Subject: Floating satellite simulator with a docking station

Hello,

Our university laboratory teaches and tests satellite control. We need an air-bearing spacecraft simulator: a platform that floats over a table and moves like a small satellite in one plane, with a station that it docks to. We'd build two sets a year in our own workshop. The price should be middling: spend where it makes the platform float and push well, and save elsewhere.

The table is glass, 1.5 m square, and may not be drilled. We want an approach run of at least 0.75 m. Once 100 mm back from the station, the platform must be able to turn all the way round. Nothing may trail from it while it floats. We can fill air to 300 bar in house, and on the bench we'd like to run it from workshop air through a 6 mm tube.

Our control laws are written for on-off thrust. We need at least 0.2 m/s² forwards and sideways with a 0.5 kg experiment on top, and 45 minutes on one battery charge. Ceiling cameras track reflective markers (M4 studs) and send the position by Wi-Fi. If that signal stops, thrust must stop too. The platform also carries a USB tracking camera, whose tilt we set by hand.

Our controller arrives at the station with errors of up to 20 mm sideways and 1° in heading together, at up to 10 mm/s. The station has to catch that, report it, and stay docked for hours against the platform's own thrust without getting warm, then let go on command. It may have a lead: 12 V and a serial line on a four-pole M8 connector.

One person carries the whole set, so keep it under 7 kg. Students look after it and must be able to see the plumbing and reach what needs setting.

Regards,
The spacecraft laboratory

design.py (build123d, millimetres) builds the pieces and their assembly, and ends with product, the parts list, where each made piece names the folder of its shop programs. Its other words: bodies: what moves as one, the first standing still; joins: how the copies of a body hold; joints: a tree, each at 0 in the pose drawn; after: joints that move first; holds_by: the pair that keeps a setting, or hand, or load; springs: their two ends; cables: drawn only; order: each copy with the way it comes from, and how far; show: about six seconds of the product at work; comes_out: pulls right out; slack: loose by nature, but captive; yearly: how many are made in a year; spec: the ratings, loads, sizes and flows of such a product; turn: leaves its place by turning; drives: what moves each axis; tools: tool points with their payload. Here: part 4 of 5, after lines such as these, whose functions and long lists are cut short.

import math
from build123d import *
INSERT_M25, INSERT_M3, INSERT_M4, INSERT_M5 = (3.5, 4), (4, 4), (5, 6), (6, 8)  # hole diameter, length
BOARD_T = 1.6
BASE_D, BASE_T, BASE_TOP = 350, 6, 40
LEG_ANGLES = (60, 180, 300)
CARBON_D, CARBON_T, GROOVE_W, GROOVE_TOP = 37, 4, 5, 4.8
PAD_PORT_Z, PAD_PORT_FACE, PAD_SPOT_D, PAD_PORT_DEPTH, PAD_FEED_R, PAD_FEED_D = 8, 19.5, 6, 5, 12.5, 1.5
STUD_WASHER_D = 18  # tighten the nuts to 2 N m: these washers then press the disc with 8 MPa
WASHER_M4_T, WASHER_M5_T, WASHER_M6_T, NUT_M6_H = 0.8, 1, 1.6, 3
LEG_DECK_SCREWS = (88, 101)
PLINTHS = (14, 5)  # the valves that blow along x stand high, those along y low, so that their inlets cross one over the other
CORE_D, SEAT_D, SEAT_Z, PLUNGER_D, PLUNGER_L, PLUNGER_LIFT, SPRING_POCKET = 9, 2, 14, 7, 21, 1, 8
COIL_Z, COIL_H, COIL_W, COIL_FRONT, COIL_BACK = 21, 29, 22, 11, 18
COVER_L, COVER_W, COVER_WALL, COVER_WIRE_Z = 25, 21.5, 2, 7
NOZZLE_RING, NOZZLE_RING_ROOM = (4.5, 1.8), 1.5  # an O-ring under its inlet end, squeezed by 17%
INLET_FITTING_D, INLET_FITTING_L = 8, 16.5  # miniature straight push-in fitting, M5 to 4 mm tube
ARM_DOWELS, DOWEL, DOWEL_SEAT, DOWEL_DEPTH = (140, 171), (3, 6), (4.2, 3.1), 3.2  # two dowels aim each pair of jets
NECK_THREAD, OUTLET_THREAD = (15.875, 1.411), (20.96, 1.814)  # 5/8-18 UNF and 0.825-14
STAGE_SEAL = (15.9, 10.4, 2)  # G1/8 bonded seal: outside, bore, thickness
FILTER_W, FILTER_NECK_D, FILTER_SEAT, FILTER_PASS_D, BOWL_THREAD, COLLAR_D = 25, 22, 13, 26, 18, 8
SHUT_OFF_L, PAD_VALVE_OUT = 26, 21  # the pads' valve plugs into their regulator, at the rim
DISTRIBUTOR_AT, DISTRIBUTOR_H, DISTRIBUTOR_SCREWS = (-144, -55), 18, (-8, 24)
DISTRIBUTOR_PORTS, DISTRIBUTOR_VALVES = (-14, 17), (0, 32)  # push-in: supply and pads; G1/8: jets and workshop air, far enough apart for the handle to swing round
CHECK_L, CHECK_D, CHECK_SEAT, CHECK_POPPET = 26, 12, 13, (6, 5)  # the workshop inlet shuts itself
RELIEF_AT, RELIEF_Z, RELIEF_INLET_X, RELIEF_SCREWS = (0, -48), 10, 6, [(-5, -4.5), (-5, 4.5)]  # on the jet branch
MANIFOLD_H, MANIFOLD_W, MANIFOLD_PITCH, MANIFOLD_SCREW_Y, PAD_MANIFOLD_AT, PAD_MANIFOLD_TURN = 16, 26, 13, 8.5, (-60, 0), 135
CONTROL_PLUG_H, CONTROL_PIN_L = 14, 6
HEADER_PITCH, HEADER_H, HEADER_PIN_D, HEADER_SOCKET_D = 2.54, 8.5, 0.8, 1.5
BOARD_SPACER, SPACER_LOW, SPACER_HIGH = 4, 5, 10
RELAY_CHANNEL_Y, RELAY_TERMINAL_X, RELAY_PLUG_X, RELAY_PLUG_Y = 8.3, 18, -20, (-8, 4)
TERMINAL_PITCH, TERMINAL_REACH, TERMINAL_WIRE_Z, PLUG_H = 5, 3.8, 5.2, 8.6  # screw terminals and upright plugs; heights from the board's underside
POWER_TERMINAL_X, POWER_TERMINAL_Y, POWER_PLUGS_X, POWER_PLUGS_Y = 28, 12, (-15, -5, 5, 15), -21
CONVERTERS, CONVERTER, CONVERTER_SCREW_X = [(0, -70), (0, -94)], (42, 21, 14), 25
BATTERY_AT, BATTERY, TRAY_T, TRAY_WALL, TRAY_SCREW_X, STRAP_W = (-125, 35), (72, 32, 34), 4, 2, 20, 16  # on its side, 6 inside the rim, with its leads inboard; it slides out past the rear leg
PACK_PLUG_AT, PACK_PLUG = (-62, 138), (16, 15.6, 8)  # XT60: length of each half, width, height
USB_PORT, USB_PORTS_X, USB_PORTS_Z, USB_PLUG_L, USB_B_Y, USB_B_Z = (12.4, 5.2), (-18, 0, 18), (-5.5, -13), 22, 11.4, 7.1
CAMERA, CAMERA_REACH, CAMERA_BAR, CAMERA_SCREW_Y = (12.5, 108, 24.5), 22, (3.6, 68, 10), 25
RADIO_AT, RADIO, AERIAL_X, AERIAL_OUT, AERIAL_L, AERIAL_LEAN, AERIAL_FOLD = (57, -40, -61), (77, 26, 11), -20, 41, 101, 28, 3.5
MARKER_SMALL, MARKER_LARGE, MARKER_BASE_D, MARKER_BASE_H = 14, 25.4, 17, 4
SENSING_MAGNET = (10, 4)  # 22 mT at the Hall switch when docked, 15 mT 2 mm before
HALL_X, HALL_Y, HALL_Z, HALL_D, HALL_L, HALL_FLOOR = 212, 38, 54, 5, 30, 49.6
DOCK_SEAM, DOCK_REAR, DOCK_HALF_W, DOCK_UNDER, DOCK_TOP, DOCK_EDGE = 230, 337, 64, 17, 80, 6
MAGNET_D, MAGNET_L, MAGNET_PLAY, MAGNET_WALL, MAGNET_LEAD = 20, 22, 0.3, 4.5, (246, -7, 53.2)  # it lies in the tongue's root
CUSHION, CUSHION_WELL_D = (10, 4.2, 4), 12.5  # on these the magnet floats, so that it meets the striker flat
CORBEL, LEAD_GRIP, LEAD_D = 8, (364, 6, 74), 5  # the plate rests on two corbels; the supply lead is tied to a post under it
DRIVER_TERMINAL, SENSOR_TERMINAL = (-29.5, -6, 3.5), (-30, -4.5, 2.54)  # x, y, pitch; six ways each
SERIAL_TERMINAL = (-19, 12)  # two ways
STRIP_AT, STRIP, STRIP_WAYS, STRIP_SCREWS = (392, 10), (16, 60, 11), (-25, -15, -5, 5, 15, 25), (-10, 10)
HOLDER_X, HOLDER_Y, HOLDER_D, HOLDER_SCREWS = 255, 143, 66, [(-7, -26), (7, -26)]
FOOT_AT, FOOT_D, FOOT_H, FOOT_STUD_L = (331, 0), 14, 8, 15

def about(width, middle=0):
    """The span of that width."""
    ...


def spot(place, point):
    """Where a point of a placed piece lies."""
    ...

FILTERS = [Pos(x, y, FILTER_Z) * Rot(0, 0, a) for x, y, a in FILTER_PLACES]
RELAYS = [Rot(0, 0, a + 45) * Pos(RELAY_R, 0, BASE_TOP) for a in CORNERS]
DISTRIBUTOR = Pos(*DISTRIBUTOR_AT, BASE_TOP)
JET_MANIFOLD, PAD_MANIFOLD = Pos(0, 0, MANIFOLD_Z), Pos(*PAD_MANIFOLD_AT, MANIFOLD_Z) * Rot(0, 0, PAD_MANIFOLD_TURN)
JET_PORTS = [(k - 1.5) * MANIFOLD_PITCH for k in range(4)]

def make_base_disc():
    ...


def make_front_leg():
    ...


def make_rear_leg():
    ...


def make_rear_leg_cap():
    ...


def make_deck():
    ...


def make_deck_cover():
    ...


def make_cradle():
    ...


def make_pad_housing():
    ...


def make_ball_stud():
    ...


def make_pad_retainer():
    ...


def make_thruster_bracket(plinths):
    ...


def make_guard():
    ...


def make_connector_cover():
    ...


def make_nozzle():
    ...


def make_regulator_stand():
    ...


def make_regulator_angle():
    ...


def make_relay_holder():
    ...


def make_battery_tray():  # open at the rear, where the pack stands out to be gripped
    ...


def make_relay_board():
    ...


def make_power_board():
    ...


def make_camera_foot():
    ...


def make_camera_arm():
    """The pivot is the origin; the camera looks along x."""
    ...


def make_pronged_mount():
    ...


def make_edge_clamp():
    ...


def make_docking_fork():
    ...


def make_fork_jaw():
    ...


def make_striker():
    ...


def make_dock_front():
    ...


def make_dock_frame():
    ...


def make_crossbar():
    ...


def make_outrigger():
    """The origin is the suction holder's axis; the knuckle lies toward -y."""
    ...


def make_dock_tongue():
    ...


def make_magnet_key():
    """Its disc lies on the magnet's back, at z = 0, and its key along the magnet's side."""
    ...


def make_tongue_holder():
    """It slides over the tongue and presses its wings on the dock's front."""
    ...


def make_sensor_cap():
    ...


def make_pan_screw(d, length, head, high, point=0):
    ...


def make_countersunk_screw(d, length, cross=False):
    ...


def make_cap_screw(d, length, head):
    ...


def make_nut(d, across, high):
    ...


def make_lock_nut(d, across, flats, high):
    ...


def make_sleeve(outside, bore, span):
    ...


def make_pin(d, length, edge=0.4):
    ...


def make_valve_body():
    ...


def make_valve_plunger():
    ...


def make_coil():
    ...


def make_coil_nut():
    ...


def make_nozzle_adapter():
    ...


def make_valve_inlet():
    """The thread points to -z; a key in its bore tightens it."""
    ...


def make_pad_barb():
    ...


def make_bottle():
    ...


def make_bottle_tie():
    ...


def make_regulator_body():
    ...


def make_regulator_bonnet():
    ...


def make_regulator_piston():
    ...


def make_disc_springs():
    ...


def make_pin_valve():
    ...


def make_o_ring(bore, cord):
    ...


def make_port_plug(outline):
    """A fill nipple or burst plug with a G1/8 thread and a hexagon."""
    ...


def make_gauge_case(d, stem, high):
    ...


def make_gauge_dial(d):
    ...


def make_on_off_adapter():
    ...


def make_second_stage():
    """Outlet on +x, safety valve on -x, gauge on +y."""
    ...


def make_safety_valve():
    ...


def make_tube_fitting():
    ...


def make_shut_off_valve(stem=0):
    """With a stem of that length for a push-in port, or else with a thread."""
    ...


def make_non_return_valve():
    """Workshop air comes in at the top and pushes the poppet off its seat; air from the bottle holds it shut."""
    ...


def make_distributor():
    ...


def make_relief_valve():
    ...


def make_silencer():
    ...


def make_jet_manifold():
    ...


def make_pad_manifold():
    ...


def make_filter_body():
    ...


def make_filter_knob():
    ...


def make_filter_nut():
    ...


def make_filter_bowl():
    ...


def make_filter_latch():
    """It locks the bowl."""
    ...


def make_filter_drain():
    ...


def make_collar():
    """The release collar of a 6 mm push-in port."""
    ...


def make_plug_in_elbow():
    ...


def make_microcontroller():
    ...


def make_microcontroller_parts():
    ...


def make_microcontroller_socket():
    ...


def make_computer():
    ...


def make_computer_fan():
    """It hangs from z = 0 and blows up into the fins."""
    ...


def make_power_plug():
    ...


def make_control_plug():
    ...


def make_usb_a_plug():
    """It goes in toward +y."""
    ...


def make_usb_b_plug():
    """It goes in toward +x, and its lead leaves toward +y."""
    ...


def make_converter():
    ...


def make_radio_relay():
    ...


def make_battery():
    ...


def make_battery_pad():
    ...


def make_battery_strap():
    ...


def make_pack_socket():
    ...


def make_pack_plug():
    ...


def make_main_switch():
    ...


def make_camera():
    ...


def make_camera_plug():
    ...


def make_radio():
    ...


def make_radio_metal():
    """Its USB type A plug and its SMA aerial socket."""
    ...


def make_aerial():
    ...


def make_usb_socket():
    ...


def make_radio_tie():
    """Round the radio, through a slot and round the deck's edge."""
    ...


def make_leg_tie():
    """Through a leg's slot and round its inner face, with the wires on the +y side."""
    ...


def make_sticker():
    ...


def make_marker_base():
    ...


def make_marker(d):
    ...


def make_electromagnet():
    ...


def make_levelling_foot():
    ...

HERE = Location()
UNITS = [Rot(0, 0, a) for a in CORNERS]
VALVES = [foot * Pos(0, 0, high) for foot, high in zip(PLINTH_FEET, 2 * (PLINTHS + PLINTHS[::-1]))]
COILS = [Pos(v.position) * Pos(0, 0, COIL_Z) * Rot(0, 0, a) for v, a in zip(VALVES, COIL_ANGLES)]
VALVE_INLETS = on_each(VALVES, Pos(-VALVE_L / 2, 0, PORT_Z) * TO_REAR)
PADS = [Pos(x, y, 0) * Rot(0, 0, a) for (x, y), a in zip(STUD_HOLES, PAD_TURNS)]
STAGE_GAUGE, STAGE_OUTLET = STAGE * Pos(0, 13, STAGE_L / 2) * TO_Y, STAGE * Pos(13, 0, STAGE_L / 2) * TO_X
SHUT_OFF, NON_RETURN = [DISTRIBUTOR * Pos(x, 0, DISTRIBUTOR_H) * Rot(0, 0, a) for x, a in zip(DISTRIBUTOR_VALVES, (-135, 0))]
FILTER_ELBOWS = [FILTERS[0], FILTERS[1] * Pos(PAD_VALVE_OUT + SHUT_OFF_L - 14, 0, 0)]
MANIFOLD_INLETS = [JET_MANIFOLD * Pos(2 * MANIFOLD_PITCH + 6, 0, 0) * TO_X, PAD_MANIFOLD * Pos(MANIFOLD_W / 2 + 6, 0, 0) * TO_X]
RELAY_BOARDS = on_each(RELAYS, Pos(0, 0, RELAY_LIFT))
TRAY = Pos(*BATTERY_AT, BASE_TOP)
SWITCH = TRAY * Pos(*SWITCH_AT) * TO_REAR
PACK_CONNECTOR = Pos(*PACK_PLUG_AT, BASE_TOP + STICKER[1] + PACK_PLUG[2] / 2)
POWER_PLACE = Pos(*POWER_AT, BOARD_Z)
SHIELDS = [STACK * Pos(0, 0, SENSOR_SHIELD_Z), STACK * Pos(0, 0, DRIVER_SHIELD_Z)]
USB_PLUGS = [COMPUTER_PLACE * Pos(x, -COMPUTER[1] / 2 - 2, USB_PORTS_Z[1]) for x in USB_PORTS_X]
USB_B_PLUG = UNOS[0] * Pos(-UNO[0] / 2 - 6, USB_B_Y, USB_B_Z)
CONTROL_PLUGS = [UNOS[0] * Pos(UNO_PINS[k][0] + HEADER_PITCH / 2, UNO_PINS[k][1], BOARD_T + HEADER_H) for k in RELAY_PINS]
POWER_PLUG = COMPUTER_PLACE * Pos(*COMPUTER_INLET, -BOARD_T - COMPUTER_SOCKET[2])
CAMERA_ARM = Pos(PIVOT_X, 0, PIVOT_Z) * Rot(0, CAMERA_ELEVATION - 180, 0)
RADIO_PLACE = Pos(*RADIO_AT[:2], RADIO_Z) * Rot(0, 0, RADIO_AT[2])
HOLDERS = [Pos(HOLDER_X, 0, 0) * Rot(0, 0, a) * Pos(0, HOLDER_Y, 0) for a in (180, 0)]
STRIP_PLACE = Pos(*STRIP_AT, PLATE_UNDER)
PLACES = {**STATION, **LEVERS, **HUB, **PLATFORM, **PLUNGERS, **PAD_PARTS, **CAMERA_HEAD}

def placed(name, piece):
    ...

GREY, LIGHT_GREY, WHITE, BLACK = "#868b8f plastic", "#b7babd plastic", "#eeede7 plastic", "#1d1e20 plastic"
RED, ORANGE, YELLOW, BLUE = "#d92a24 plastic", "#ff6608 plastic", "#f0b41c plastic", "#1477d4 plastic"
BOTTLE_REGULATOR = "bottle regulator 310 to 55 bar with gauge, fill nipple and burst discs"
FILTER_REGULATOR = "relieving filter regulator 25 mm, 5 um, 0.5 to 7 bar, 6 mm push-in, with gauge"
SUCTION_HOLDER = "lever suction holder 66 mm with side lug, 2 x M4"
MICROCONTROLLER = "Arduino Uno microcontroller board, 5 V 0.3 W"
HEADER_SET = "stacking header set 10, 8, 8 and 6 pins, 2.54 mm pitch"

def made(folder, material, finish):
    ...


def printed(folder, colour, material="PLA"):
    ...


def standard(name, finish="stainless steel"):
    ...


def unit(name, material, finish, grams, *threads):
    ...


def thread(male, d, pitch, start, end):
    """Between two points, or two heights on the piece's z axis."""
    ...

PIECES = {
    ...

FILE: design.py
    "Edge screw": standard("TAPPING 2.2x4.5"),
    "Dock tongue": printed("dock_tongue", ORANGE),
    "Tongue holder": printed("tongue_holder", BLACK),
    "Tongue insert": standard("INSERT M4x6", "brass"),
    "Tongue screw": standard("ISO4762 M4x10"),
    "Dock frame": printed("dock_frame", BLACK),
    "Frame insert": standard("INSERT M4x6", "brass"),
    "Frame screw": standard("ISO7045 M4x16"),
    "Stand insert": standard("INSERT M4x6", "brass"),
    "Levelling foot": unit("levelling foot M4 x 15 with a 14 mm non-slip pad", "steel", BLACK, 4, thread(True, 4, 0.7, FOOT_H + FOOT_STUD_L, FOOT_H)),
    "Foot nut": standard("ISO4032 M4"),
    "Crossbar": printed("crossbar", LIGHT_GREY),
    "Crossbar screw": standard("ISO7045 M4x12"),
    "Knuckle insert": standard("INSERT M5x8", "brass"),
    "Outrigger": printed("outrigger", LIGHT_GREY),
    "Knuckle washer": standard("ISO7089 M5"),
    "Knuckle bolt": standard("ISO4762 M5x20"),
    "Suction holder": unit(SUCTION_HOLDER, "abs", BLACK, 38, *[thread(False, 4, 0.7, (x, y, DOCK_UNDER), (x, y, DOCK_UNDER - 9)) for x, y in HOLDER_SCREWS]),
    "Suction lever": unit(SUCTION_HOLDER, "abs", BLACK, 4),
    "Holder screw": standard("ISO7045 M4x16"),
    "Board plate": printed("board_plate", ORANGE),
    "Plate insert": standard("INSERT M4x6", "brass"),
    "Plate screw": unit("countersunk screw M4 x 16, cross recess", "stainless steel", "stainless steel", 1.8, thread(True, 4, 0.7, -2.5, -16)),
    "Terminal strip": unit("screw terminal strip, 6 ways, 6 A", "pa66", WHITE, 13),
    "Strip screw": standard("TAPPING 2.2x13"),
    "Lead tie": {**unit("nylon cable tie 2.5 wide, 80 N, drawn tight and trimmed", "pa66", BLACK, 0.2), "flexible": True},
    "Supply socket": unit("four-pole M8 socket for the 12 V 3 A supply and the serial line, moulded on its lead", "pvc", BLACK, 6),
    "Stack spacer": unit("round spacer M2.5 x 5, bore 2.7, outside 5, nylon", "pa66", WHITE, 0.1),
    "Stack screw": standard("TAPPING 2.2x13"),
    "Dock microcontroller": unit(MICROCONTROLLER, "FR4", "#1b5577 paint", 12),
    "Dock microcontroller parts": unit(MICROCONTROLLER, "pbt", BLACK, 9),
    "Dock microcontroller USB socket": unit(MICROCONTROLLER, "steel", "nickel", 4),
    "Sensor shield": made("sensor_shield", "FR4", BLACK),
    "Sensor shield headers": unit(HEADER_SET, "pbt", "#2d4790 plastic", 2.2),
    "Sensor shield pin": unit(HEADER_SET, "brass", "tin", 0.1),
    "Driver shield": made("driver_shield", "FR4", "#14568f plastic"),
    "Driver shield headers": unit(HEADER_SET, "pbt", "#333436 plastic", 2.2),
    "Driver shield pin": unit(HEADER_SET, "brass", "tin", 0.1),
}


def copies(*names):
    return [f"{name}-{k + 1}" for name in names for k in range(len(PLACES[name]))]


def share(k, hosts, *names):
    """The copies that belong to host k of so many."""
    return [copy for name in names for n, copy in enumerate(copies(name)) if n * hosts // len(PLACES[name]) == k]


def place_of(copy):
    name, number = copy.rsplit("-", 1)
    return PLACES[name][int(number) - 1]


def pointing(place, direction):
    return tuple(round(v, 4) + 0 for v in Vector(spot(place, direction)) - place.position)


# Order of assembly
ABOVE, BELOW, AHEAD, BEHIND = (0, 0, 1), (0, 0, -1), (1, 0, 0), (-1, 0, 0)


def start(items):
    return [{"put": items}]


def put(items, way, travel=300):
    return [{"put": items, "from": way, "travel": travel}]


def insert(items, travel=30, own_way=ABOVE):
    """Each copy comes in along an axis of its own; those that share it go in one step."""
    ways = {}
    for copy in items:
        ways.setdefault(pointing(place_of(copy), own_way), []).append(copy)
    return [step for way, same in ways.items() for step in put(same, way, travel)]


def bracket(k):
    return copies("Mirrored thruster bracket" if k % 2 else "Thruster bracket")[k // 2]


def group(name, *steps):
    return [{"group": name, "steps": sum(steps, [])}]


def tied(items):
    return [{"put": [copy], "in_place": "tied"} for copy in items]


def pad_steps(k):
    mine = lambda *names: share(k, len(PADS), *names)
    lower, upper = zip(mine("Stud nut"), mine("Stud washer"))
    return group(f"air bearing {k + 1}", start(mine("Pad housing", "Carbon disc")), insert(mine("Pad barb")), put(mine("Ball stud"), ABOVE, 20),
                 put(mine("Pad retainer"), ABOVE, 50), insert(mine("Retainer screw"), 50), *[put([copy], ABOVE, 30) for copy in lower]
                 ) + put([f"@air bearing {k + 1}"], BELOW, 60) + put([upper[1]], ABOVE, 30) + put([upper[0]], ABOVE, 30)


def filter_steps(k):
    mine = lambda *names: share(k, len(FILTERS), *names)
    regulator = mine(*[name for name, piece in PIECES.items() if piece.get("bought") == FILTER_REGULATOR])
    return group(f"filter regulator {k + 1}", start(mine("Regulator stand")), insert(mine("Regulator angle"), 60, (0, -1, 0)), insert(mine("Angle screw"), 60),
                 put(regulator, BELOW, 120), put(mine("Filter ring nut"), ABOVE, 50), insert(copies("Pad valve")[:k], 40),
                 insert(mine("Plug-in elbow"), 40, AHEAD)) + put([f"@filter regulator {k + 1}"], ABOVE)


def valve_steps(k):
    mine = lambda *names: share(k, len(VALVES), *names)
    return (group(f"valve {k + 1}", start(mine("Valve body", "Valve plunger", "Valve spring")), insert(mine("Valve inlet", "Nozzle adapter")), insert(mine("Nozzle seal")), insert(mine("Nozzle")))
            + group(f"coil {k + 1}", start(mine("Valve coil")), insert(mine("Connector cover"), 40, BEHIND), insert(mine("Connector screw"), 40)))


def thruster_steps(k):
    mine = lambda *names: share(k, len(UNITS), *names)
    low, high = sorted((2 * k, 2 * k + 1), key=lambda n: VALVES[n].position.Z)
    return [*valve_steps(low), *valve_steps(high),
            *group(f"thruster unit {k + 1}", start([bracket(k)]), insert(mine("Valve insert", "Guard insert")), put(mine("Guard"), BELOW, 20), insert(mine("Guard screw")),
                   put([f"@valve {low + 1}"], ABOVE, 40), put([f"@valve {high + 1}"], ABOVE, 80), insert(mine("Valve screw"), 70)),
            *put([f"@thruster unit {k + 1}"], ABOVE)]


def leg_steps(name, leg, k, inserts):
    return group(name, start([leg]), insert(inserts), insert([f"Toe nut-{k + 1}"], 20, AHEAD)) + put([f"@{name}"], ABOVE)


def leg_inserts(k):
    return share(k, len(LEG_ANGLES), "Leg insert")


PLATFORM_ORDER = [
    *start(copies("Base disc")),
    *[step for k in range(len(PADS)) for step in pad_steps(k)],
    *group("jet manifold", start(copies("Jet manifold", "Manifold collar")), insert(["Manifold inlet-1"])), *put(["@jet manifold"], BELOW, 60),
    *group("pad manifold", start(copies("Pad manifold")), insert(["Manifold inlet-2"])), *put(["@pad manifold"], BELOW, 60),
    *insert(copies("Manifold screw"), 50),
    *put(copies("Distributor"), ABOVE), *insert(copies("Distributor screw"), 50), *insert(copies("Shut-off valve")),
    *insert(copies("Non-return valve", "Non-return poppet", "Non-return spring"), 60),
    *put(copies("Relief valve", "Relief silencer"), ABOVE), *put(copies("Converter 12 V", "Converter 5 V"), ABOVE), *insert(copies("Lug screw"), 60),
    *put(copies("Board spacer", "Relay holder"), ABOVE), *put(copies("Microcontroller", "Microcontroller parts", "Microcontroller USB socket"), ABOVE),
    *group("power board", start(copies("Power board")), put(copies("Radio relay"), ABOVE, 30)), *put(["@power board"], ABOVE), *put(copies("Relay board"), ABOVE), *insert(copies("Board screw", "Relay screw"), 60),
    {"put": copies("USB-B plug"), "path": [(12, 0, 0), (0, 0, 60)]}, *[step for plug in copies("Control plug") for step in insert([plug])],
    *group("battery tray", start(copies("Battery tray")), insert(copies("Main switch"), 40, BELOW), insert(copies("Main switch nut"))),
    *put(["@battery tray"], ABOVE), *insert(copies("Tray screw"), 60), *put(copies("Battery pad"), ABOVE),
    *put(copies("Pack socket pad"), ABOVE), *put(copies("Pack socket"), ABOVE),
    *filter_steps(0), *filter_steps(1), *insert(copies("Stand screw"), 50),
    *put(copies("Bracket dowel"), ABOVE, 20), *[step for k in range(len(UNITS)) for step in thruster_steps(k)],
    *insert(copies("Bracket screw"), 120), *insert(copies("Bracket nut"), 50),
    *[step for k in range(len(VALVES)) for step in put([f"@coil {k + 1}"], ABOVE, 100)], *insert(copies("Coil nut"), 60),
    *put(copies("Cradle"), ABOVE), *insert(copies("Cradle screw"), 50),
    *leg_steps("left leg", "Front leg-1", 0, leg_inserts(0)), *leg_steps("rear leg", "Rear leg-1", 1, copies("Clamp insert")), *leg_steps("right leg", "Front leg-2", 2, leg_inserts(2)),
    *insert(copies("Leg washer"), 170), *insert(copies("Leg bolt"), 170), *insert(copies("Leg nut"), 50), *insert(copies("Toe screw"), 50),
    *group("docking fork", start(copies("Docking fork")), insert(copies("Fork insert", "Striker insert", "Sensing magnet")), insert(copies("Striker"))),
    *put(["@docking fork"], AHEAD, 120), *put(copies("Fork jaw"), ABOVE), *insert(copies("Jaw screw"), 170),
    *group("bottle", start(copies("Air bottle")), put(copies(*[name for name, piece in PIECES.items() if piece.get("bought") == BOTTLE_REGULATOR]), BEHIND, 40),
           put(copies("On-off adapter"), BEHIND, 40), put(copies("Stage seal"), BEHIND, 40), put(copies("Second stage", "Stage gauge", "Stage gauge dial"), BEHIND, 40),
           insert(copies("Stage outlet", "Safety valve"))),
    *put(["@bottle"], ABOVE), *tied(copies("Bottle tie")),
    *group("rear leg cap", start(copies("Rear leg cap")), insert(leg_inserts(1))), *put(["@rear leg cap"], ABOVE), *insert(copies("Clamp screw"), 100),
    *group("deck", start(copies("Deck")), insert(copies("Deck insert", "Computer insert")), put(copies("Computer"), BELOW, 30), insert(copies("Computer screw")),
           put(copies("Computer fan"), BELOW, 30), insert(copies("Fan screw")), put(copies("USB-A plug"), (0, -1, 0), 30), put(copies("Computer plug"), BELOW, 30)),
    *put(["@deck"], ABOVE, 100), *insert(copies("Deck screw")), *put(copies("Deck cover"), ABOVE, 30), *insert(copies("Deck cover screw")),
    *put(copies("Camera foot", "Mount spacer", "Edge clamp"), ABOVE, 40), *put(copies("Pronged mount"), ABOVE, 40), *insert(copies("Camera foot screw", "Mount screw", "Edge clamp screw"), 90),
    *group("camera", start(copies("Camera arm")), insert(copies("Camera"), 30, AHEAD), insert(copies("Camera screw"), 50), insert(copies("Camera plug"), 30, (0, 1, 0))),
    *put(["@camera"], pointing(CAMERA_ARM, AHEAD), 120), *insert(copies("Camera nut"), 250), *insert(copies("Camera bolt"), 250),
    *insert(copies("Adhesive pad"), 120), *put(copies("Radio adapter", "Radio plug", "Radio aerial"), ABOVE, 100), *insert(copies("USB socket"), 150, AHEAD), *tied(copies("Radio tie", "Leg tie")),
    *insert(copies("Marker base"), 100), *insert(copies("Small marker", "Large marker"), 100),
    *put(copies("Battery"), BEHIND, 100), *tied(copies("Battery strap")), *put(copies("Pack plug"), BEHIND, 20),
]
STATION_ORDER = [
    *group("magnet", start(copies("Electromagnet")), put(copies("Magnet key"), AHEAD, 30)),
    *group("tongue", start(copies("Dock tongue")), put(["Magnet cushion-1"], BEHIND, 40), put(["@magnet"], BEHIND, 40), put(["Magnet cushion-2"], AHEAD, 60),
           put(copies("Magnet washer"), AHEAD, 60), insert(copies("Magnet screw"), 70)),
    *group("crossbar", start(copies("Crossbar")), insert(copies("Knuckle insert"))),
    *[step for k in range(len(HOLDERS)) for step in group(f"outrigger {k + 1}", start(share(k, len(HOLDERS), "Suction holder", "Suction lever")),
                                                          put(share(k, len(HOLDERS), "Outrigger"), ABOVE, 30), insert(share(k, len(HOLDERS), "Holder screw")))],
    *group("dock frame", start(copies("Dock frame")), insert(copies("Frame insert", "Plate insert", "Stand insert"))),
    *group("foot", start(copies("Levelling foot")), put(copies("Foot nut"), ABOVE, 20)),
    *group("board plate", start(copies("Board plate")), put(copies("Terminal strip"), BELOW, 40), insert(copies("Strip screw"), 40)),
    *group("sensor shield", start(copies("Sensor shield")), put(copies("Sensor shield headers", "Sensor shield pin"), ABOVE, 30)),
    *group("driver shield", start(copies("Driver shield")), put(copies("Driver shield headers", "Driver shield pin"), ABOVE, 30)),
    *group("station", start(copies("Dock front")), insert(copies("Tongue insert")),
           put(copies("Hall sensor"), ABOVE, 40), put(copies("Sensor cap"), ABOVE, 20), insert(copies("Cap screw", "Cap small screw", "Edge screw")),
           put(["@tongue"], AHEAD, 30), put(copies("Tongue holder"), AHEAD, 90), insert(copies("Tongue screw"), 90), put(["@dock frame"], AHEAD, 120), insert(copies("Frame screw"), 50),
           put(["@crossbar"], BELOW, 30), insert(copies("Crossbar screw")), put(["@foot"], BELOW, 30), put(["@outrigger 1"], ABOVE, 40), put(["@outrigger 2"], ABOVE, 40),
           insert(copies("Knuckle washer")), insert(copies("Knuckle bolt")), put(["@board plate"], ABOVE, 60), insert(copies("Plate screw")),
           put(copies("Stack spacer"), ABOVE, 20), put(copies("Dock microcontroller", "Dock microcontroller parts", "Dock microcontroller USB socket"), ABOVE, 20), insert(copies("Stack screw")),
           put(["@sensor shield"], ABOVE, 30), put(["@driver shield"], ABOVE, 30)),
    *put(["@station"], AHEAD, 60), *put(copies("Supply socket"), AHEAD, 100), *tied(copies("Lead tie")),
]


def pairs(first, second, how):
    return [[a, b, how] for a, b in zip(first, second)]


def onto(items, host, how):
    return [[copy, host, how] for copy in items]


JOINS = [
    *pairs(copies("Leg insert"), [leg for leg in ("Front leg-1", "Rear leg cap-1", "Front leg-2") for _ in LEG_DECK_SCREWS], "press"),
    *onto(copies("Clamp insert"), "Rear leg-1", "press"), *onto(copies("Deck insert", "Computer insert"), "Deck-1", "press"), *onto(copies("Fork insert", "Striker insert"), "Docking fork-1", "press"),
    *onto(copies("Tongue insert"), "Dock front-1", "press"), *onto(copies("Frame insert", "Plate insert", "Stand insert"), "Dock frame-1", "press"),
    *onto(copies("Knuckle insert"), "Crossbar-1", "press"),
    *[join for k in range(len(UNITS)) for join in onto(share(k, len(UNITS), "Valve insert", "Guard insert"), bracket(k), "press")],
    *pairs(copies("Carbon disc"), copies("Pad housing"), "glue"),
    *pairs(copies("Plug-in elbow", "Pad valve"), ["Filter regulator-1", "Pad valve-1", "Filter regulator-2"], "clamp"),  # the port's toothed collet grips the stem
    *onto(copies("Bottle tie"), "Air bottle-1", "tie"), *pairs(copies("Bottle tie"), copies("Cradle"), "tie"),
    *onto(["Battery-1", "Battery tray-1"], "Battery strap-1", "tie"), ["Radio tie-1", "Deck-1", "tie"], *pairs(copies("Leg tie"), copies("Front leg"), "tie"),
    ["Lead tie-1", "Board plate-1", "tie"], ["Battery pad-1", "Battery tray-1", "glue"],
    *pairs(copies("Filter knob"), copies("Filter regulator"), "press"), *pairs(copies("Filter drain"), copies("Filter bowl"), "press"),
    *pairs(copies("Filter collar"), sorted(copies("Filter regulator") * 2), "press"), ["Regulator inlet filter-1", "Regulator body-1", "press"],
    *pairs(copies("Filter latch"), copies("Filter regulator"), "clamp"),  # its maker clips it on
    *pairs(copies("Filter gauge dial", "Stage gauge dial"), copies("Filter gauge", "Stage gauge"), "glue"),
    *[[f"{board} {part}-1", f"{board}-1", "solder"] for board in ("Microcontroller", "Dock microcontroller") for part in ("parts", "USB socket")],
    *onto(["Base disc-1", "Pack socket-1"], "Pack socket pad-1", "glue"),
    ["Radio relay-1", "Power board-1", "solder"],
    ["Pack plug-1", "Pack socket-1", "press"], ["USB socket-1", "Radio plug-1", "press"], ["Camera plug-1", "Camera-1", "press"],
    *onto(copies("USB-A plug"), "Computer-1", "press"), ["USB-B plug-1", "Microcontroller USB socket-1", "press"],
    ["Computer plug-1", "Computer-1", "press"], *onto(copies("Control plug"), "Microcontroller parts-1", "press"),
    *onto(copies("Sensor shield pin"), "Dock microcontroller parts-1", "press"), *pairs(copies("Driver shield pin"), copies("Sensor shield pin"), "press"),
    # Self-adhesive pads and marker bases
    *pairs(copies("Adhesive pad"), [*4 * ["Deck cover-1"], "Front leg-1", "Valve coil-7"], "glue"), ["Adhesive pad-4", "Radio adapter-1", "glue"],
    *pairs(copies("Marker base"), ["Adhesive pad-1", "Adhesive pad-5", "Adhesive pad-6", "Adhesive pad-2", "Connector cover-4"], "glue"),
    # Epoxy in printed holes
    *onto(copies("Sensing magnet"), "Docking fork-1", "glue"), *onto(copies("Hall sensor"), "Dock front-1", "glue"),
    ["Magnet key-1", "Electromagnet-1", "glue"],  # epoxy, on the magnet's back and side
    # A header's body is held to the board by its soldered pins
    *[join for shield in ("Sensor shield", "Driver shield") for join in onto(copies(f"{shield} headers", f"{shield} pin"), f"{shield}-1", "solder")],
]

# Tubes and wires. An end is a point on its fitting or terminal, with the way that the lead leaves it.
TUBE, RED_WIRE, BLACK_WIRE, GREY_LEAD, BLUE_LEAD = "#0f5fd0 plastic", "#c4201c plastic", "black rubber", "#55585c plastic", "#1f63ad plastic"
BROWN_WIRE, NAVY_WIRE = "#4d3330 plastic", "#1b2466 plastic"
MAIN_D, BRANCH_D, WIRE_D, USB_D, CONTROL_D = 6, 4, 1.6, 4, 2.5
SUPPLY_SHEATH, MAGNET_SHEATH = (LEAD_GRIP[0] + 5, *LEAD_GRIP[1:]), (368, -9, 75)
LEFTWARD, RIGHTWARD = (0, 1, 0), (0, -1, 0)


def end(place, point, way):
    return spot(place, point), pointing(place, way)


def lead(d, finish, first, way, last, body="platform", first_body=None):
    points = [Vector(p) for p in (first[0], *way, last[0])]
    headings = [Vector(first[1]), *[(b - a).normalized() + (c - b).normalized() for a, b, c in zip(points, points[1:], points[2:])], -Vector(last[1])]
    through = [[body, [round(v, 2) for v in p], [round(v, 3) for v in h.normalized()]] for p, h in zip(points, headings)]
    through[0][0] = first_body or body
    return [{"d": d, "finish": finish, "through": through}]


def twin(first, way, last):
    """Plus and minus, side by side."""
    points = [Vector(p) for p in (first[0][0], *way, last[0][0])]
    across, plus, minus = Vector(first[0][0]) - Vector(first[1][0]), [], []
    for before, here, after in zip(points, points[1:], points[2:]):
        heading = (after - before).normalized()
        across = (across - heading * across.dot(heading)).normalized() * WIRE_D / 2
        plus.append(tuple(here + across))
        minus.append(tuple(here - across))
    return lead(WIRE_D, RED_WIRE, first[0], plus, last[0]) + lead(WIRE_D, BLACK_WIRE, first[1], minus, last[1])


def poles(place, middle, across, way):
    """Two ends, that far to each side of the middle."""
    return [end(place, tuple(Vector(middle) + side * Vector(across)), way) for side in (1, -1)]


def jet_tube(k):
    x, y, _ = VALVES[k].position
    along_x = abs(x) > abs(y)
    sx, sy = math.copysign(1, x), math.copysign(1, y)
    way = [(sx * a, sy * b, z) for a, b, z in WAYS["high jet" if along_x else "low jet"]]
    port = end(JET_MANIFOLD, (sx * JET_PORTS[2 if along_x else 3], sy * MANIFOLD_W / 2, 0), (0, sy, 0))
    return lead(BRANCH_D, TUBE, end(VALVE_INLETS[k], (0, 0, INLET_FITTING_L - 2), ABOVE), way, port)


def coil_wires(k):
    board, channel = RELAY_BOARDS[k // 2], RELAY_CHANNEL_Y * (1 if k % 2 else -1)
    wires = []
    for finish, side, way in ((RED_WIRE, -1, channel - TERMINAL_PITCH), (BLACK_WIRE, 1, channel)):
        tab = end(COILS[k], (-COIL_BACK - 9, side * 5.5, COVER_WIRE_Z), BEHIND)
        slot = [spot(COILS[k], (-COIL_BACK - COVER_L + dx, side * 1.4, COVER_WIRE_Z - drop)) for dx, drop in ((3, 0), (-8, 4))]
        rise = spot(board, (RELAY_TERMINAL_X + 13, way, TERMINAL_WIRE_Z + 6))
        wires += lead(WIRE_D, finish, tab, [*slot, rise], end(board, (RELAY_TERMINAL_X + TERMINAL_REACH, way, TERMINAL_WIRE_Z), AHEAD))
    return wires


def power_terminal(side, row):
    return poles(POWER_PLACE, (side * (POWER_TERMINAL_X + TERMINAL_REACH), row * POWER_TERMINAL_Y, TERMINAL_WIRE_Z), (0, TERMINAL_PITCH / 2, 0), (side, 0, 0))


def converter_leads(k, side, y):
    return poles(Pos(*CONVERTERS[k], BASE_TOP), (side * CONVERTER[0] / 2, y, 9), (0, 1.2, 0), (side, 0, 0))


def relay_leads(k):
    source = poles(POWER_PLACE, (POWER_PLUGS_X[(3, 0, 1, 2)[k]], POWER_PLUGS_Y, PLUG_H), (-1.25, 0, 0), ABOVE)
    outputs = end(CONTROL_PLUGS[k], (0, 0, CONTROL_PLUG_H), ABOVE)
    return (twin(source, WAYS[f"relay supply {k + 1}"], poles(RELAY_BOARDS[k], (RELAY_PLUG_X, RELAY_PLUG_Y[0], PLUG_H), (0, 1.25, 0), ABOVE))
            + lead(CONTROL_D, GREY_LEAD, outputs, WAYS[f"relay control {k + 1}"], end(RELAY_BOARDS[k], (RELAY_PLUG_X, RELAY_PLUG_Y[1], PLUG_H), ABOVE)))


def distributor_port(k):
    return end(DISTRIBUTOR, (DISTRIBUTOR_PORTS[k], 0, DISTRIBUTOR_H - 3), ABOVE)


def usb_end(k):
    return end(USB_PLUGS[k], (0, -USB_PLUG_L, 0), RIGHTWARD)


def strip_end(y, side):
    return end(STRIP_PLACE, (side * STRIP[0] / 2, y, -STRIP[2] / 2), (side, 0, 0))


def cores(sheath_end, ways):
    """The cores of a lead, from the end of its sheath into the terminal strip."""
    return [cable for k, (finish, y) in enumerate(zip((RED_WIRE, BLACK_WIRE, WHITE, NAVY_WIRE), ways))
            for cable in lead(1.4, finish, end(Pos(*sheath_end), (0, k - (len(ways) - 1) / 2, 0), AHEAD), [], strip_end(y, -1), "station")]


def pack_leads(x):
    return poles(PACK_CONNECTOR, (x, 0, 0), (0, -3.6, 0), (math.copysign(1, x), 0, 0))


def shield_end(shield, terminal, way):
    x, y, pitch = terminal
    return end(shield, (x - 3.4, y + (3.5 - way) * pitch, BOARD_T + 2.8), BEHIND)


# Points along each lead; the high and low jet tubes are mirrored to all four corners.
WAYS = {
    "supply": [(-170, -42, 85), (-162, -52, 71)],
    "to jet regulator": [(-138, -61, 106), (-125, -74, 115), (-109, -92, 113), (-85, -125, 99), (-51, -153, 90), (-33, -156, 89)],

    "to pad regulator": [(-122, -48, 80), (-109, -34, 90), (-78, 3, 84), (-55, 33, 79), (-21, 63, 80), (25, 88, 87), (37, 113, 91), (29, 131, 93)],
    "to relief valve": [(0, -2, 41), (1, -9, 49), (3, -21, 53), (5, -35, 51)],
    "to jet manifold": [(45, -111, 85), (42, -102, 67), (40, -100, 35), (52, -86, 13), (80, -57, 17), (94, -29, 27), (84, -7, 28)],
    "to pad manifold": [(-65, 104, 89), (-52, 95, 78), (-37, 95, 56), (-40, 96, 36), (-54, 94, 25), (-85, 83, 28), (-99, 60, 28), (-97, 42, 27)],
    "low jet": [(148, 114, 59), (158, 97, 45), (153, 104, 18), (120, 115, 15), (76, 79, 17), (40, 50, 20), (24, 30, 24)],
    "high jet": [(119, 147, 61), (94, 160, 47), (95, 161, 18), (113, 134, 11), (90, 99, 20), (57, 74, 21), (23, 49, 22), (10, 30, 25)],
    "pad 1": [(14, 104, 11), (-14, 78, 21), (-27, 52, 27), (-37, 29, 27)],
    "pad 2": [(-136, -49, 13), (-119, -61, 21), (-96, -53, 27), (-82, -32, 27)],
    "pad 3": [(1, -103, 12), (-17, -80, 21), (-27, -54, 27), (-38, -27, 27)],
    "battery": [(-77, 49, 78), (-73, 72, 83), (-85, 104, 78), (-89, 126, 58), (-81, 133, 48)],
    "pack socket": [(-36, 129, 47), (-34, 118, 50), (-45, 97, 52), (-51, 79, 51), (-47, 62, 50)],
    "switch": [(-116, 66, 59), (-98, 68, 69), (-68, 73, 70), (-46, 77, 55)],
    "12 V converter out": [(42, 46, 48), (45, 29, 44), (41, -19, 45), (41, -38, 57), (40, -50, 59), (34, -62, 54)],
    "12 V converter in": [(41, 71, 52), (45, 55, 56), (45, 30, 50), (45, -19, 49), (45, -38, 60), (44, -54, 63), (36, -71, 54)],
    "5 V converter in": [(41, 58, 52), (41, 41, 55), (38, 20, 51), (37, -19, 52), (36, -37, 61), (36, -58, 66), (35, -82, 56)],
    "computer supply": [(-34, -88, 55), (-43, -80, 85), (-55, -50, 118), (-55, -25, 136)],
    "relay supply 1": [(20, 52, 80), (41, 71, 129), (65, 84, 144), (78, 100, 134), (83, 109, 112), (89, 113, 88), (87, 98, 70), (71, 66, 68)],
    "relay supply 2": [(-20, 47, 64), (-38, 59, 69), (-51, 65, 63)],
    "relay supply 3": [(-11, 41, 64), (-32, 33, 68), (-44, 5, 66), (-50, -33, 68), (-62, -53, 65)],
    "relay supply 4": [(9, 53, 80), (22, 57, 128), (34, 28, 162), (46, -22, 164), (62, -70, 153),
                       (78, -100, 134), (83, -109, 112), (84, -104, 88), (74, -92, 73), (60, -74, 67)],
    "relay control 1": [(-61, -27, 81), (-47, -5, 78), (-32, 24, 73), (-2, 51, 75), (41, 60, 76), (55, 63, 65)],
    "relay control 2": [(-77, -29, 78), (-70, -6, 74), (-64, 26, 70), (-64, 52, 65)],
    "relay control 3": [(-81, -39, 78), (-71, -52, 80), (-61, -62, 67)],
    "relay control 4": [(-67, -38, 79), (-47, -48, 82), (0, -56, 73), (45, -58, 73), (60, -59, 64)],
    "radio": [(101, -135, 189), (90, -157, 179), (66, -172, 168), (38, -171, 160), (14, -150, 154), (-3, -114, 152), (-24, -84, 154)],
    "microcontroller": [(-45, -83, 153), (-40, -112, 145), (-49, -149, 128), (-72, -166, 118), (-92, -150, 118), (-84, -118, 120), (-52, -84, 108), (-24, -62, 74), (-18, -47, 56)],
    "camera": [(-126, 89, 217), (-134, 98, 203), (-144, 90, 182), (-151, 62, 162), (-111, 30, 146), (-91, -7, 146), (-83, -50, 143), (-90, -76, 133), (-87, -103, 130), (-70, -108, 143), (-63, -88, 154)],
    "station supply": [(358, 5, 74), (344, 1, 80), (337, 0, 91), (332, 7, 123), (309, 4, 137), (279, -17, 131), (253, -52, 115),
                       (247, -88, 80), (258, -110, 50), (291, -123, 20), (337, -115, 5), (372, -86, 4), (384, -48, 4), (377, -16, 5)],
    "magnet": [(249, -9, 59), (258, -12, 61), (275, -13, 61), (303, -13, 60), (319, -5, 61), (330, -2, 62), (344, -3, 65), (357, -7, 72)],
    "driver 1": [(436, -1, 128), (451, -3, 96), (451, -5, 63), (428, -13, 62), (409, -17, 80)],
    "driver 2": [(436, 3, 128), (451, -1, 100), (454, -2, 69), (430, -6, 61), (409, -7, 80)],
    "driver 3": [(438, 8, 127), (471, 9, 100), (470, 1, 55), (440, -16, 50), (419, -17, 64), (408, -15, 76)],
    "driver 4": [(440, 11, 129), (469, 3, 100), (465, -1, 57), (438, -9, 53), (418, -7, 65), (407, -5, 76)],
    "driver 5": [(434, 12, 126), (451, -3, 89), (450, -1, 66), (430, 4, 65), (410, 5, 77)],
    "driver 6": [(436, 18, 127), (447, 17, 101), (449, 9, 59), (428, 14, 62), (411, 15, 76)],
    "serial 1": [(428, -12, 118), (444, -8, 108), (458, 10, 84), (448, 22, 58), (424, 24, 62), (410, 25, 77)],
    "serial 2": [(428, -9, 118), (445, -5, 110), (461, 14, 84), (449, 22, 54), (422, 20, 56), (408, 30, 66), (407, 35, 77)],
    "Hall supply 1": [(214, -39, 89), (221, -42, 95), (260, -52, 92), (344, -64, 88), (387, -57, 92), (415, -35, 109), (424, -27, 121), (434, -8, 121)],
    "Hall supply 2": [(210, 36, 90), (197, 26, 90), (195, -5, 86), (197, -45, 86), (212, -57, 87), (238, -65, 85),
                      (277, -66, 85), (343, -61, 80), (389, -61, 94), (415, -34, 104), (427, -26, 118), (438, -3, 119)],
    "Hall signal 1": [(212, -35, 90), (226, -15, 96), (254, -5, 95), (285, -3, 98), (328, -25, 103),
                      (368, -28, 102), (385, -33, 101), (414, -32, 104), (435, -17, 114), (433, 0, 118)],
    "Hall signal 2": [(213, 38, 89), (224, 36, 98), (256, 0, 97), (295, -22, 101), (336, -32, 101),
                      (371, -24, 98), (387, -27, 98), (415, -30, 101), (440, -12, 110), (435, 8, 117)],
}

# Rails. 14.8 V: battery, XT60 plug, 5 A fuse on the power board, main switch; to the two converters, 4.4 A with all valves open.
# 12 V 5 A: converter, power board with the radio relay that cuts this rail, four relay boards; for each valve a relay coil, 30 mA, its contact, and a red and black pair to the valve coil, 0.38 A.
# 5 V 4 A: converter to computer, 2 A; by USB on to radio, camera and microcontroller. Its pins D4 to D11 switch the relays' transistors, two to a board, over the common ground.
# The pose comes by radio; when it stops, the microcontroller drops all relays and the springs shut the valves. The main switch cuts all.
# Station, 12 V 0.6 A: supply socket, terminal strip, driver shield with its 0.75 A fuse, which feeds the microcontroller and whose two bridges, their inputs tied, pulse the magnet (0.4 A).
# The magnet holds with no current, so it stays cold; a pulse of 2 s cancels its field while the jets back off, and one the other way strengthens it at capture.
# The ground station that radios the pose commands both, and reads the Hall switches, over the serial pair in the supply lead: terminal strip, sensor shield, D4 and D5.
# The microcontroller's 5 V feeds both Hall switches through the sensor shield, by a two-core lead each, and a brown wire brings back each signal.
# Air: bottle 300 bar, 55 bar, on/off knob, second stage 8 bar with its 9 bar safety valve, distributor (a non-return valve takes workshop air, a shut-off valve cuts the jets);
# 7 bar to the jets, with a 7.5 bar relief valve, and 5 bar to the pads. The pad valve vents them and parks the platform. All hand valves are above the disc, near its rim.
CABLES = [
    *lead(MAIN_D, TUBE, end(STAGE_OUTLET, (0, 0, 17), ABOVE), WAYS["supply"], distributor_port(0)),
    *lead(MAIN_D, TUBE, end(SHUT_OFF, (0, 0, SHUT_OFF_L - 3), ABOVE), WAYS["to jet regulator"], end(FILTERS[0], (-FILTER_W / 2, 0, 0), BEHIND)),
    *lead(MAIN_D, TUBE, distributor_port(1), WAYS["to pad regulator"], end(FILTERS[1], (-FILTER_W / 2, 0, 0), BEHIND)),
    *lead(MAIN_D, TUBE, end(JET_MANIFOLD, (0, 0, 3), ABOVE), WAYS["to relief valve"], end(Pos(*RELIEF_AT, BASE_TOP), (RELIEF_INLET_X, 4, RELIEF_Z), LEFTWARD)),
    *[cable for elbow, name, inlet in zip(FILTER_ELBOWS, ("to jet manifold", "to pad manifold"), MANIFOLD_INLETS)
      for cable in lead(MAIN_D, TUBE, end(elbow, (29, 18, 0), LEFTWARD), WAYS[name], end(inlet, (0, 0, 17), ABOVE))],
    *[cable for k in range(len(VALVES)) for cable in jet_tube(k)],
    *[cable for k, way in enumerate((RIGHTWARD, LEFTWARD, BEHIND))
      for cable in lead(BRANCH_D, TUBE, end(PADS[k], (-PAD_PORT_FACE - 4, 0, PAD_PORT_Z), BEHIND), WAYS[f"pad {k + 1}"],
                        end(PAD_MANIFOLD, tuple(Vector(way) * (MANIFOLD_W / 2 - 1)), way), first_body=f"pad {k + 1}")],
    *[cable for k in range(len(VALVES)) for cable in coil_wires(k)],
    *twin(poles(TRAY, (BATTERY[0] / 2, 8, 34), (0, 0, 2), AHEAD), WAYS["battery"], pack_leads(-PACK_PLUG[0] / 2)),
    *twin(pack_leads(PACK_PLUG[0]), WAYS["pack socket"], power_terminal(-1, -1)),
    *twin(poles(SWITCH, (-2.35, 0, -13), (2.35, 0, 0), BELOW), WAYS["switch"], power_terminal(-1, 1)),
    *twin(power_terminal(1, -1), WAYS["12 V converter out"], converter_leads(0, 1, 5)),
    *twin(power_terminal(1, 1), WAYS["12 V converter in"], converter_leads(0, 1, -5)),
    *twin(power_terminal(1, 0), WAYS["5 V converter in"], converter_leads(1, 1, 5)),
    *twin(converter_leads(1, -1, 5), WAYS["computer supply"], poles(POWER_PLUG, (0, 0, -5), (1.5, 0, 0), BELOW)),
    *[cable for k in range(len(RELAYS)) for cable in relay_leads(k)],
    *lead(USB_D, BLACK_WIRE, end(RADIO_PLACE, (RADIO[0] / 2 + 45, 0, RADIO[2] / 2), AHEAD), WAYS["radio"], usb_end(2)),
    *lead(USB_D, BLACK_WIRE, usb_end(1), WAYS["microcontroller"], end(USB_B_PLUG, (-8, 12, 0), LEFTWARD)),
    *lead(USB_D, BLUE_LEAD, end(CAMERA_ARM, (CAMERA_REACH + CAMERA[0] / 2, CAMERA[1] / 2 + 22, 0), LEFTWARD), WAYS["camera"], usb_end(0), first_body="camera"),
    *cores(SUPPLY_SHEATH, STRIP_WAYS[2:]), *cores(MAGNET_SHEATH, STRIP_WAYS[:2]),
    *lead(LEAD_D, BLACK_WIRE, (SUPPLY_SHEATH, BEHIND), WAYS["station supply"], end(PLACES["Supply socket"][0], (0, 0, 0), BELOW), "station"),
    *lead(2.5, BLACK_WIRE, (MAGNET_LEAD, (0.3, -0.3, 1)), WAYS["magnet"], (MAGNET_SHEATH, BEHIND), "station"),
    *[cable for n, (finish, way) in enumerate(((NAVY_WIRE, 0), (WHITE, 1), (NAVY_WIRE, 0), (WHITE, 1), (RED_WIRE, 2), (BLACK_WIRE, 3)), 1)
      for cable in lead(1.4, finish, shield_end(SHIELDS[1], DRIVER_TERMINAL, n), WAYS[f"driver {n}"], strip_end(STRIP_WAYS[way], 1), "station")],
    *[cable for n, y in ((1, -HALL_Y), (2, HALL_Y)) for use, finish, x, way in (("supply", BLACK_WIRE, -0.7, 3 * n - 1.5), ("signal", BROWN_WIRE, 0.7, 3 * n))
      for cable in lead(1.4, finish, end(HERE, (HALL_X + x, y, HALL_FLOOR + HALL_L), ABOVE), WAYS[f"Hall {use} {n}"], shield_end(SHIELDS[0], SENSOR_TERMINAL, way), "station")],
    *[cable for n, finish, terminal in zip((1, 2), (WHITE, NAVY_WIRE), poles(SHIELDS[0], (SERIAL_TERMINAL[0] - 3.4, SERIAL_TERMINAL[1], BOARD_T + 2.8), (0, HEADER_PITCH / 2, 0), BEHIND))
      for cable in lead(1.4, finish, terminal, WAYS[f"serial {n}"], strip_end(STRIP_WAYS[n + 3], 1), "station")],
]

if __name__ == "__main__":
    assembly = Compound(children=[
        *placed("Base disc", make_base_disc()),  # Base disc
        *placed("Pad housing", make_pad_housing()),  # Pad housing
        *placed("Carbon disc", make_pin(CARBON_D, CARBON_T, 0.2)),  # Carbon disc
        *placed("Pad barb", make_pad_barb()),  # Pad barb
        *placed("Ball stud", make_ball_stud()),  # Ball stud
        *placed("Pad retainer", make_pad_retainer()),  # Pad retainer
        *placed("Retainer screw", make_pan_screw(2.5, 5, 5, 2.1)),  # Retainer screw
        *placed("Stud washer", make_sleeve(STUD_WASHER_D, 6.4, (0, WASHER_M6_T))),  # Stud washer
        *placed("Stud nut", make_nut(6, 10, NUT_M6_H)),  # Stud nut
        *placed("Front leg", make_front_leg()),  # Front leg
        *placed("Leg tie", make_leg_tie()),  # Leg tie
        *placed("Rear leg", make_rear_leg()),  # Rear leg
        *placed("Rear leg cap", make_rear_leg_cap()),  # Rear leg cap
        *placed("Leg bolt", make_cap_screw(5, 30, 8.5)),  # Leg bolt
        *placed("Leg washer", make_sleeve(10, 5.3, (0, WASHER_M5_T))),  # Leg washer
        *placed("Leg nut", make_lock_nut(5, 8, 4.7, 6.2)),  # Leg nut
        *placed("Toe nut", make_nut(3, 5.5, 2.4)),  # Toe nut
        *placed("Toe screw", make_pan_screw(3, 16, 5.6, 2.4)),  # Toe screw
        *placed("Leg insert", make_sleeve(INSERT_M4[0], 4, (-INSERT_M4[1], 0))),  # Leg insert
        *placed("Clamp insert", make_sleeve(INSERT_M4[0], 4, (-INSERT_M4[1], 0))),  # Clamp insert
        *placed("Clamp screw", make_pan_screw(4, 16, 8, 3.1)),  # Clamp screw
        *placed("Deck", make_deck()),  # Deck
        *placed("Deck screw", make_countersunk_screw(4, 12)),  # Deck screw
        *placed("Deck insert", make_sleeve(INSERT_M3[0], 3, (-INSERT_M3[1], 0))),  # Deck insert
        *placed("Deck cover", make_deck_cover()),  # Deck cover
        *placed("Deck cover screw", make_countersunk_screw(3, 8)),  # Deck cover screw
        *placed("Thruster bracket", make_thruster_bracket(PLINTHS)),  # Thruster bracket
        *placed("Mirrored thruster bracket", make_thruster_bracket(PLINTHS[::-1])),  # Mirrored thruster bracket
        *placed("Valve insert", make_sleeve(INSERT_M3[0], 3, (-INSERT_M3[1], 0))),  # Valve insert
        *placed("Guard insert", make_sleeve(INSERT_M3[0], 3, (-INSERT_M3[1], 0))),  # Guard insert
        *placed("Bracket dowel", make_pin(*DOWEL, 0.3)),  # Bracket dowel
        *placed("Bracket screw", make_pan_screw(3, 16, 5.6, 2.4)),  # Bracket screw
        *placed("Bracket nut", make_lock_nut(3, 5.5, 2.4, 4)),  # Bracket nut
        *placed("Valve body", make_valve_body()),  # Valve body
        *placed("Valve plunger", make_valve_plunger()),  # Valve plunger
        *placed("Valve spring", make_sleeve(3.4, 2.6, (0, SPRING_POCKET + PLUNGER_LIFT))),  # Valve spring
        *placed("Valve screw", make_pan_screw(3, 25, 5.6, 2.4)),  # Valve screw
        *placed("Valve inlet", make_valve_inlet()),  # Valve inlet
        *placed("Nozzle adapter", make_nozzle_adapter()),  # Nozzle adapter
        *placed("Nozzle seal", make_o_ring(*NOZZLE_RING)),  # Nozzle seal
        *placed("Nozzle", make_nozzle()),  # Nozzle
        *placed("Valve coil", make_coil()),  # Valve coil
        *placed("Coil nut", make_coil_nut()),  # Coil nut
        *placed("Connector cover", make_connector_cover()),  # Connector cover
        *placed("Connector screw", make_pan_screw(3, 30, 5.6, 2.4)),  # Connector screw
        *placed("Guard", make_guard()),  # Guard
        *placed("Guard screw", make_pan_screw(3, 8, 5.6, 2.4)),  # Guard screw
        *placed("Cradle", make_cradle()),  # Cradle
        *placed("Cradle screw", make_pan_screw(2.9, 13, 5.5, 2.4, 2.3)),  # Cradle screw
        *placed("Air bottle", make_bottle()),  # Air bottle
        *placed("Bottle tie", make_bottle_tie()),  # Bottle tie
        *placed("Regulator body", make_regulator_body()),  # Regulator body
        *placed("Regulator bonnet", make_regulator_bonnet()),  # Regulator bonnet
        *placed("Regulator piston", make_regulator_piston()),  # Regulator piston
        *placed("Regulator disc stack", make_disc_springs()),  # Regulator disc stack
        *placed("Regulator piston seal", make_o_ring(13, 1.8)),  # Regulator piston seal
        *placed("Regulator outlet seal", make_o_ring(15, 1.8)),  # Regulator outlet seal
        *placed("Regulator neck seal", make_o_ring(NECK_THREAD[0], 1.8)),  # Regulator neck seal
        *placed("Regulator pin valve", make_pin_valve()),  # Regulator pin valve
        *placed("Regulator pin spring", make_sleeve(5.6, 4.2, (39, 50))),  # Regulator pin spring
        *placed("Regulator inlet filter", make_pin(9, 2, 0.2)),  # Regulator inlet filter
        *placed("Burst plug", make_port_plug([])),  # Burst plug
        *placed("Bottle gauge", make_gauge_case(25, 3, 9)),  # Bottle gauge
        *placed("Fill nipple", make_port_plug([(4, 4), (4, 9), (3, 10), (3, 12), (4, 13), (4, 15), (3, 18)])),  # Fill nipple
        *placed("On-off adapter", make_on_off_adapter()),  # On-off adapter
        *placed("Second stage", make_second_stage()),  # Second stage
        *placed("Stage seal", make_sleeve(*STAGE_SEAL[:2], (-STAGE_SEAL[2], 0))),  # Stage seal
        *placed("Safety valve", make_safety_valve()),  # Safety valve
        *placed("Stage gauge", make_gauge_case(28, 9, 12)),  # Stage gauge
        *placed("Stage gauge dial", make_gauge_dial(28)),  # Stage gauge dial
        *placed("Stage outlet", make_tube_fitting()),  # Stage outlet
        *placed("Distributor", make_distributor()),  # Distributor
        *placed("Distributor screw", make_pan_screw(3, 12, 5.6, 2.4)),  # Distributor screw
        *placed("Shut-off valve", make_shut_off_valve()),  # Shut-off valve
        *placed("Non-return valve", make_non_return_valve()),  # Non-return valve
        *placed("Non-return poppet", make_pin(*CHECK_POPPET, 0.3)),  # Non-return poppet
        *placed("Non-return spring", make_sleeve(5.4, 4.8, (0, CHECK_SEAT - CHECK_POPPET[1]))),  # Non-return spring
        *placed("Pad valve", make_shut_off_valve(PAD_VALVE_OUT - 4)),  # Pad valve
        *placed("Relief valve", make_relief_valve()),  # Relief valve
        *placed("Relief silencer", make_silencer()),  # Relief silencer
        *placed("Jet manifold", make_jet_manifold()),  # Jet manifold
        *placed("Manifold collar", make_collar()),  # Manifold collar
        *placed("Pad manifold", make_pad_manifold()),  # Pad manifold
        *placed("Manifold inlet", make_tube_fitting()),  # Manifold inlet
        *placed("Manifold screw", make_pan_screw(3, 20, 5.6, 2.4)),  # Manifold screw
        *placed("Regulator stand", make_regulator_stand()),  # Regulator stand
        *placed("Stand screw", make_pan_screw(2.9, 13, 5.5, 2.4, 2.3)),  # Stand screw
        *placed("Regulator angle", make_regulator_angle()),  # Regulator angle
        *placed("Angle screw", make_pan_screw(2.9, 9.5, 5.5, 2.4, 2.3)),  # Angle screw
        *placed("Filter regulator", make_filter_body()),  # Filter regulator
        *placed("Filter knob", make_filter_knob()),  # Filter knob
        *placed("Filter ring nut", make_filter_nut()),  # Filter ring nut
        *placed("Filter bowl", make_filter_bowl()),  # Filter bowl
        *placed("Filter latch", make_filter_latch()),  # Filter latch
        *placed("Filter drain", make_filter_drain()),  # Filter drain
        *placed("Filter collar", make_collar()),  # Filter collar
        *placed("Filter gauge", make_gauge_case(26, 2, 14)),  # Filter gauge
        *placed("Filter gauge dial", make_gauge_dial(26)),  # Filter gauge dial
        *placed("Plug-in elbow", make_plug_in_elbow()),  # Plug-in elbow
        *placed("Relay holder", make_relay_holder()),  # Relay holder
        *placed("Relay board", make_relay_board()),  # Relay board
        *placed("Relay screw", make_pan_screw(3, 12, 5.6, 2.4)),  # Relay screw
        *placed("Board spacer", make_sleeve(6, 3.2, (0, BOARD_SPACER))),  # Board spacer
        *placed("Board screw", make_pan_screw(3, 12, 5.6, 2.4)),  # Board screw
        *placed("Microcontroller", make_microcontroller()),  # Microcontroller
        *placed("Microcontroller parts", make_microcontroller_parts()),  # Microcontroller parts
        *placed("Microcontroller USB socket", make_microcontroller_socket()),  # Microcontroller USB socket
        *placed("Control plug", make_control_plug()),  # Control plug
        *placed("Power board", make_power_board()),  # Power board
        *placed("Radio relay", make_radio_relay()),  # Radio relay
        *placed("Converter 12 V", make_converter()),  # Converter 12 V
        *placed("Converter 5 V", make_converter()),  # Converter 5 V
        *placed("Lug screw", make_pan_screw(3, 8, 5.6, 2.4)),  # Lug screw
        *placed("Battery tray", make_battery_tray()),  # Battery tray
        *placed("Tray screw", make_countersunk_screw(3, 10)),  # Tray screw
        *placed("Battery pad", make_battery_pad()),  # Battery pad
        *placed("Battery", make_battery()),  # Battery
        *placed("Battery strap", make_battery_strap()),  # Battery strap
        *placed("Pack socket pad", make_sticker()),  # Pack socket pad
        *placed("Pack socket", make_pack_socket()),  # Pack socket
        *placed("Pack plug", make_pack_plug()),  # Pack plug
        *placed("Main switch", make_main_switch()),  # Main switch
        *placed("Main switch nut", make_nut(6, 10, NUT_M6_H)),  # Main switch nut
        *placed("Computer", make_computer()),  # Computer
        *placed("Computer fan", make_computer_fan()),  # Computer fan
        *placed("Fan screw", make_pan_screw(2.5, 12, 5, 2.1)),  # Fan screw
        *placed("Computer insert", make_sleeve(INSERT_M25[0], 2.5, (-INSERT_M25[1], 0))),  # Computer insert
        *placed("Computer plug", make_power_plug()),  # Computer plug
        *placed("Computer screw", make_pan_screw(2.5, 6, 5, 2.1)),  # Computer screw
        *placed("USB-A plug", make_usb_a_plug()),  # USB-A plug
        *placed("USB-B plug", make_usb_b_plug()),  # USB-B plug
        *placed("Camera foot", make_camera_foot()),  # Camera foot
        *placed("Camera foot screw", make_pan_screw(3, 12, 5.6, 2.4)),  # Camera foot screw
        *placed("Camera bolt", make_cap_screw(5, 25, 8.5)),  # Camera bolt
        *placed("Camera nut", make_nut(5, 8, 4.7)),  # Camera nut
        *placed("Camera arm", make_camera_arm()),  # Camera arm
        *placed("Camera", make_camera()),  # Camera
        *placed("Camera screw", make_pan_screw(3, 8, 5.6, 2.4)),  # Camera screw
        *placed("Camera plug", make_camera_plug()),  # Camera plug
        *placed("Pronged mount", make_pronged_mount()),  # Pronged mount
        *placed("Mount spacer", make_sleeve(6, 3.2, (0, SPACER_HIGH))),  # Mount spacer
        *placed("Mount screw", make_pan_screw(3, 25, 5.6, 2.4)),  # Mount screw
        *placed("Edge clamp", make_edge_clamp()),  # Edge clamp
        *placed("Edge clamp screw", make_pan_screw(3, 20, 5.6, 2.4)),  # Edge clamp screw
        *placed("Radio adapter", make_radio()),  # Radio adapter
        *placed("Radio plug", make_radio_metal()),  # Radio plug
        *placed("Radio aerial", make_aerial()),  # Radio aerial
        *placed("USB socket", make_usb_socket()),  # USB socket
        *placed("Radio tie", make_radio_tie()),  # Radio tie
        *placed("Adhesive pad", make_sticker()),  # Adhesive pad
        *placed("Marker base", make_marker_base()),  # Marker base
        *placed("Small marker", make_marker(MARKER_SMALL)),  # Small marker
        *placed("Large marker", make_marker(MARKER_LARGE)),  # Large marker
        *placed("Docking fork", make_docking_fork()),  # Docking fork
        *placed("Fork insert", make_sleeve(INSERT_M4[0], 4, (-INSERT_M4[1], 0))),  # Fork insert
        *placed("Fork jaw", make_fork_jaw()),  # Fork jaw
        *placed("Jaw screw", make_pan_screw(4, 16, 8, 3.1)),  # Jaw screw
        *placed("Striker insert", make_sleeve(INSERT_M4[0], 4, (-INSERT_M4[1], 0))),  # Striker insert
        *placed("Striker", make_striker()),  # Striker
        *placed("Sensing magnet", make_pin(*SENSING_MAGNET, 0.2)),  # Sensing magnet
        *placed("Dock front", make_dock_front()),  # Dock front
        *placed("Electromagnet", make_electromagnet()),  # Electromagnet
        *placed("Magnet key", make_magnet_key()),  # Magnet key
        *placed("Magnet cushion", make_sleeve(*CUSHION[:2], about(CUSHION[2]))),  # Magnet cushion
        *placed("Magnet washer", make_sleeve(9, 4.3, (0, WASHER_M4_T))),  # Magnet washer
        *placed("Magnet screw", make_pan_screw(4, 20, 8, 3.1)),  # Magnet screw
        *placed("Hall sensor", make_pin(HALL_D, HALL_L)),  # Hall sensor
        *placed("Sensor cap", make_sensor_cap()),  # Sensor cap
        *placed("Cap screw", make_pan_screw(2.9, 9.5, 5.5, 2.4, 2.3)),  # Cap screw
        *placed("Cap small screw", make_pan_screw(2.2, 6.5, 4.2, 1.8, 1.8)),  # Cap small screw
        *placed("Edge screw", make_pan_screw(2.2, 4.5, 4.2, 1.8, 1.8)),  # Edge screw
        *placed("Dock tongue", make_dock_tongue()),  # Dock tongue
        *placed("Tongue holder", make_tongue_holder()),  # Tongue holder
        *placed("Tongue insert", make_sleeve(INSERT_M4[0], 4, (-INSERT_M4[1], 0))),  # Tongue insert
        *placed("Tongue screw", make_cap_screw(4, 10, 7)),  # Tongue screw
        *placed("Dock frame", make_dock_frame()),  # Dock frame
        *placed("Frame insert", make_sleeve(INSERT_M4[0], 4, (-INSERT_M4[1], 0))),  # Frame insert
        *placed("Frame screw", make_pan_screw(4, 16, 8, 3.1)),  # Frame screw
        *placed("Stand insert", make_sleeve(INSERT_M4[0], 4, (-INSERT_M4[1], 0))),  # Stand insert
        *placed("Levelling foot", make_levelling_foot()),  # Levelling foot
        *placed("Foot nut", make_nut(4, 7, 3.2)),  # Foot nut
        *placed("Crossbar", make_crossbar()),  # Crossbar
        *placed("Crossbar screw", make_pan_screw(4, 12, 8, 3.1)),  # Crossbar screw
        *placed("Knuckle insert", make_sleeve(INSERT_M5[0], 5, (-INSERT_M5[1], 0))),  # Knuckle insert
        *placed("Outrigger", make_outrigger()),  # Outrigger
        *placed("Knuckle washer", make_sleeve(10, 5.3, (0, WASHER_M5_T))),  # Knuckle washer
        *placed("Knuckle bolt", make_cap_screw(5, 20, 8.5)),  # Knuckle bolt
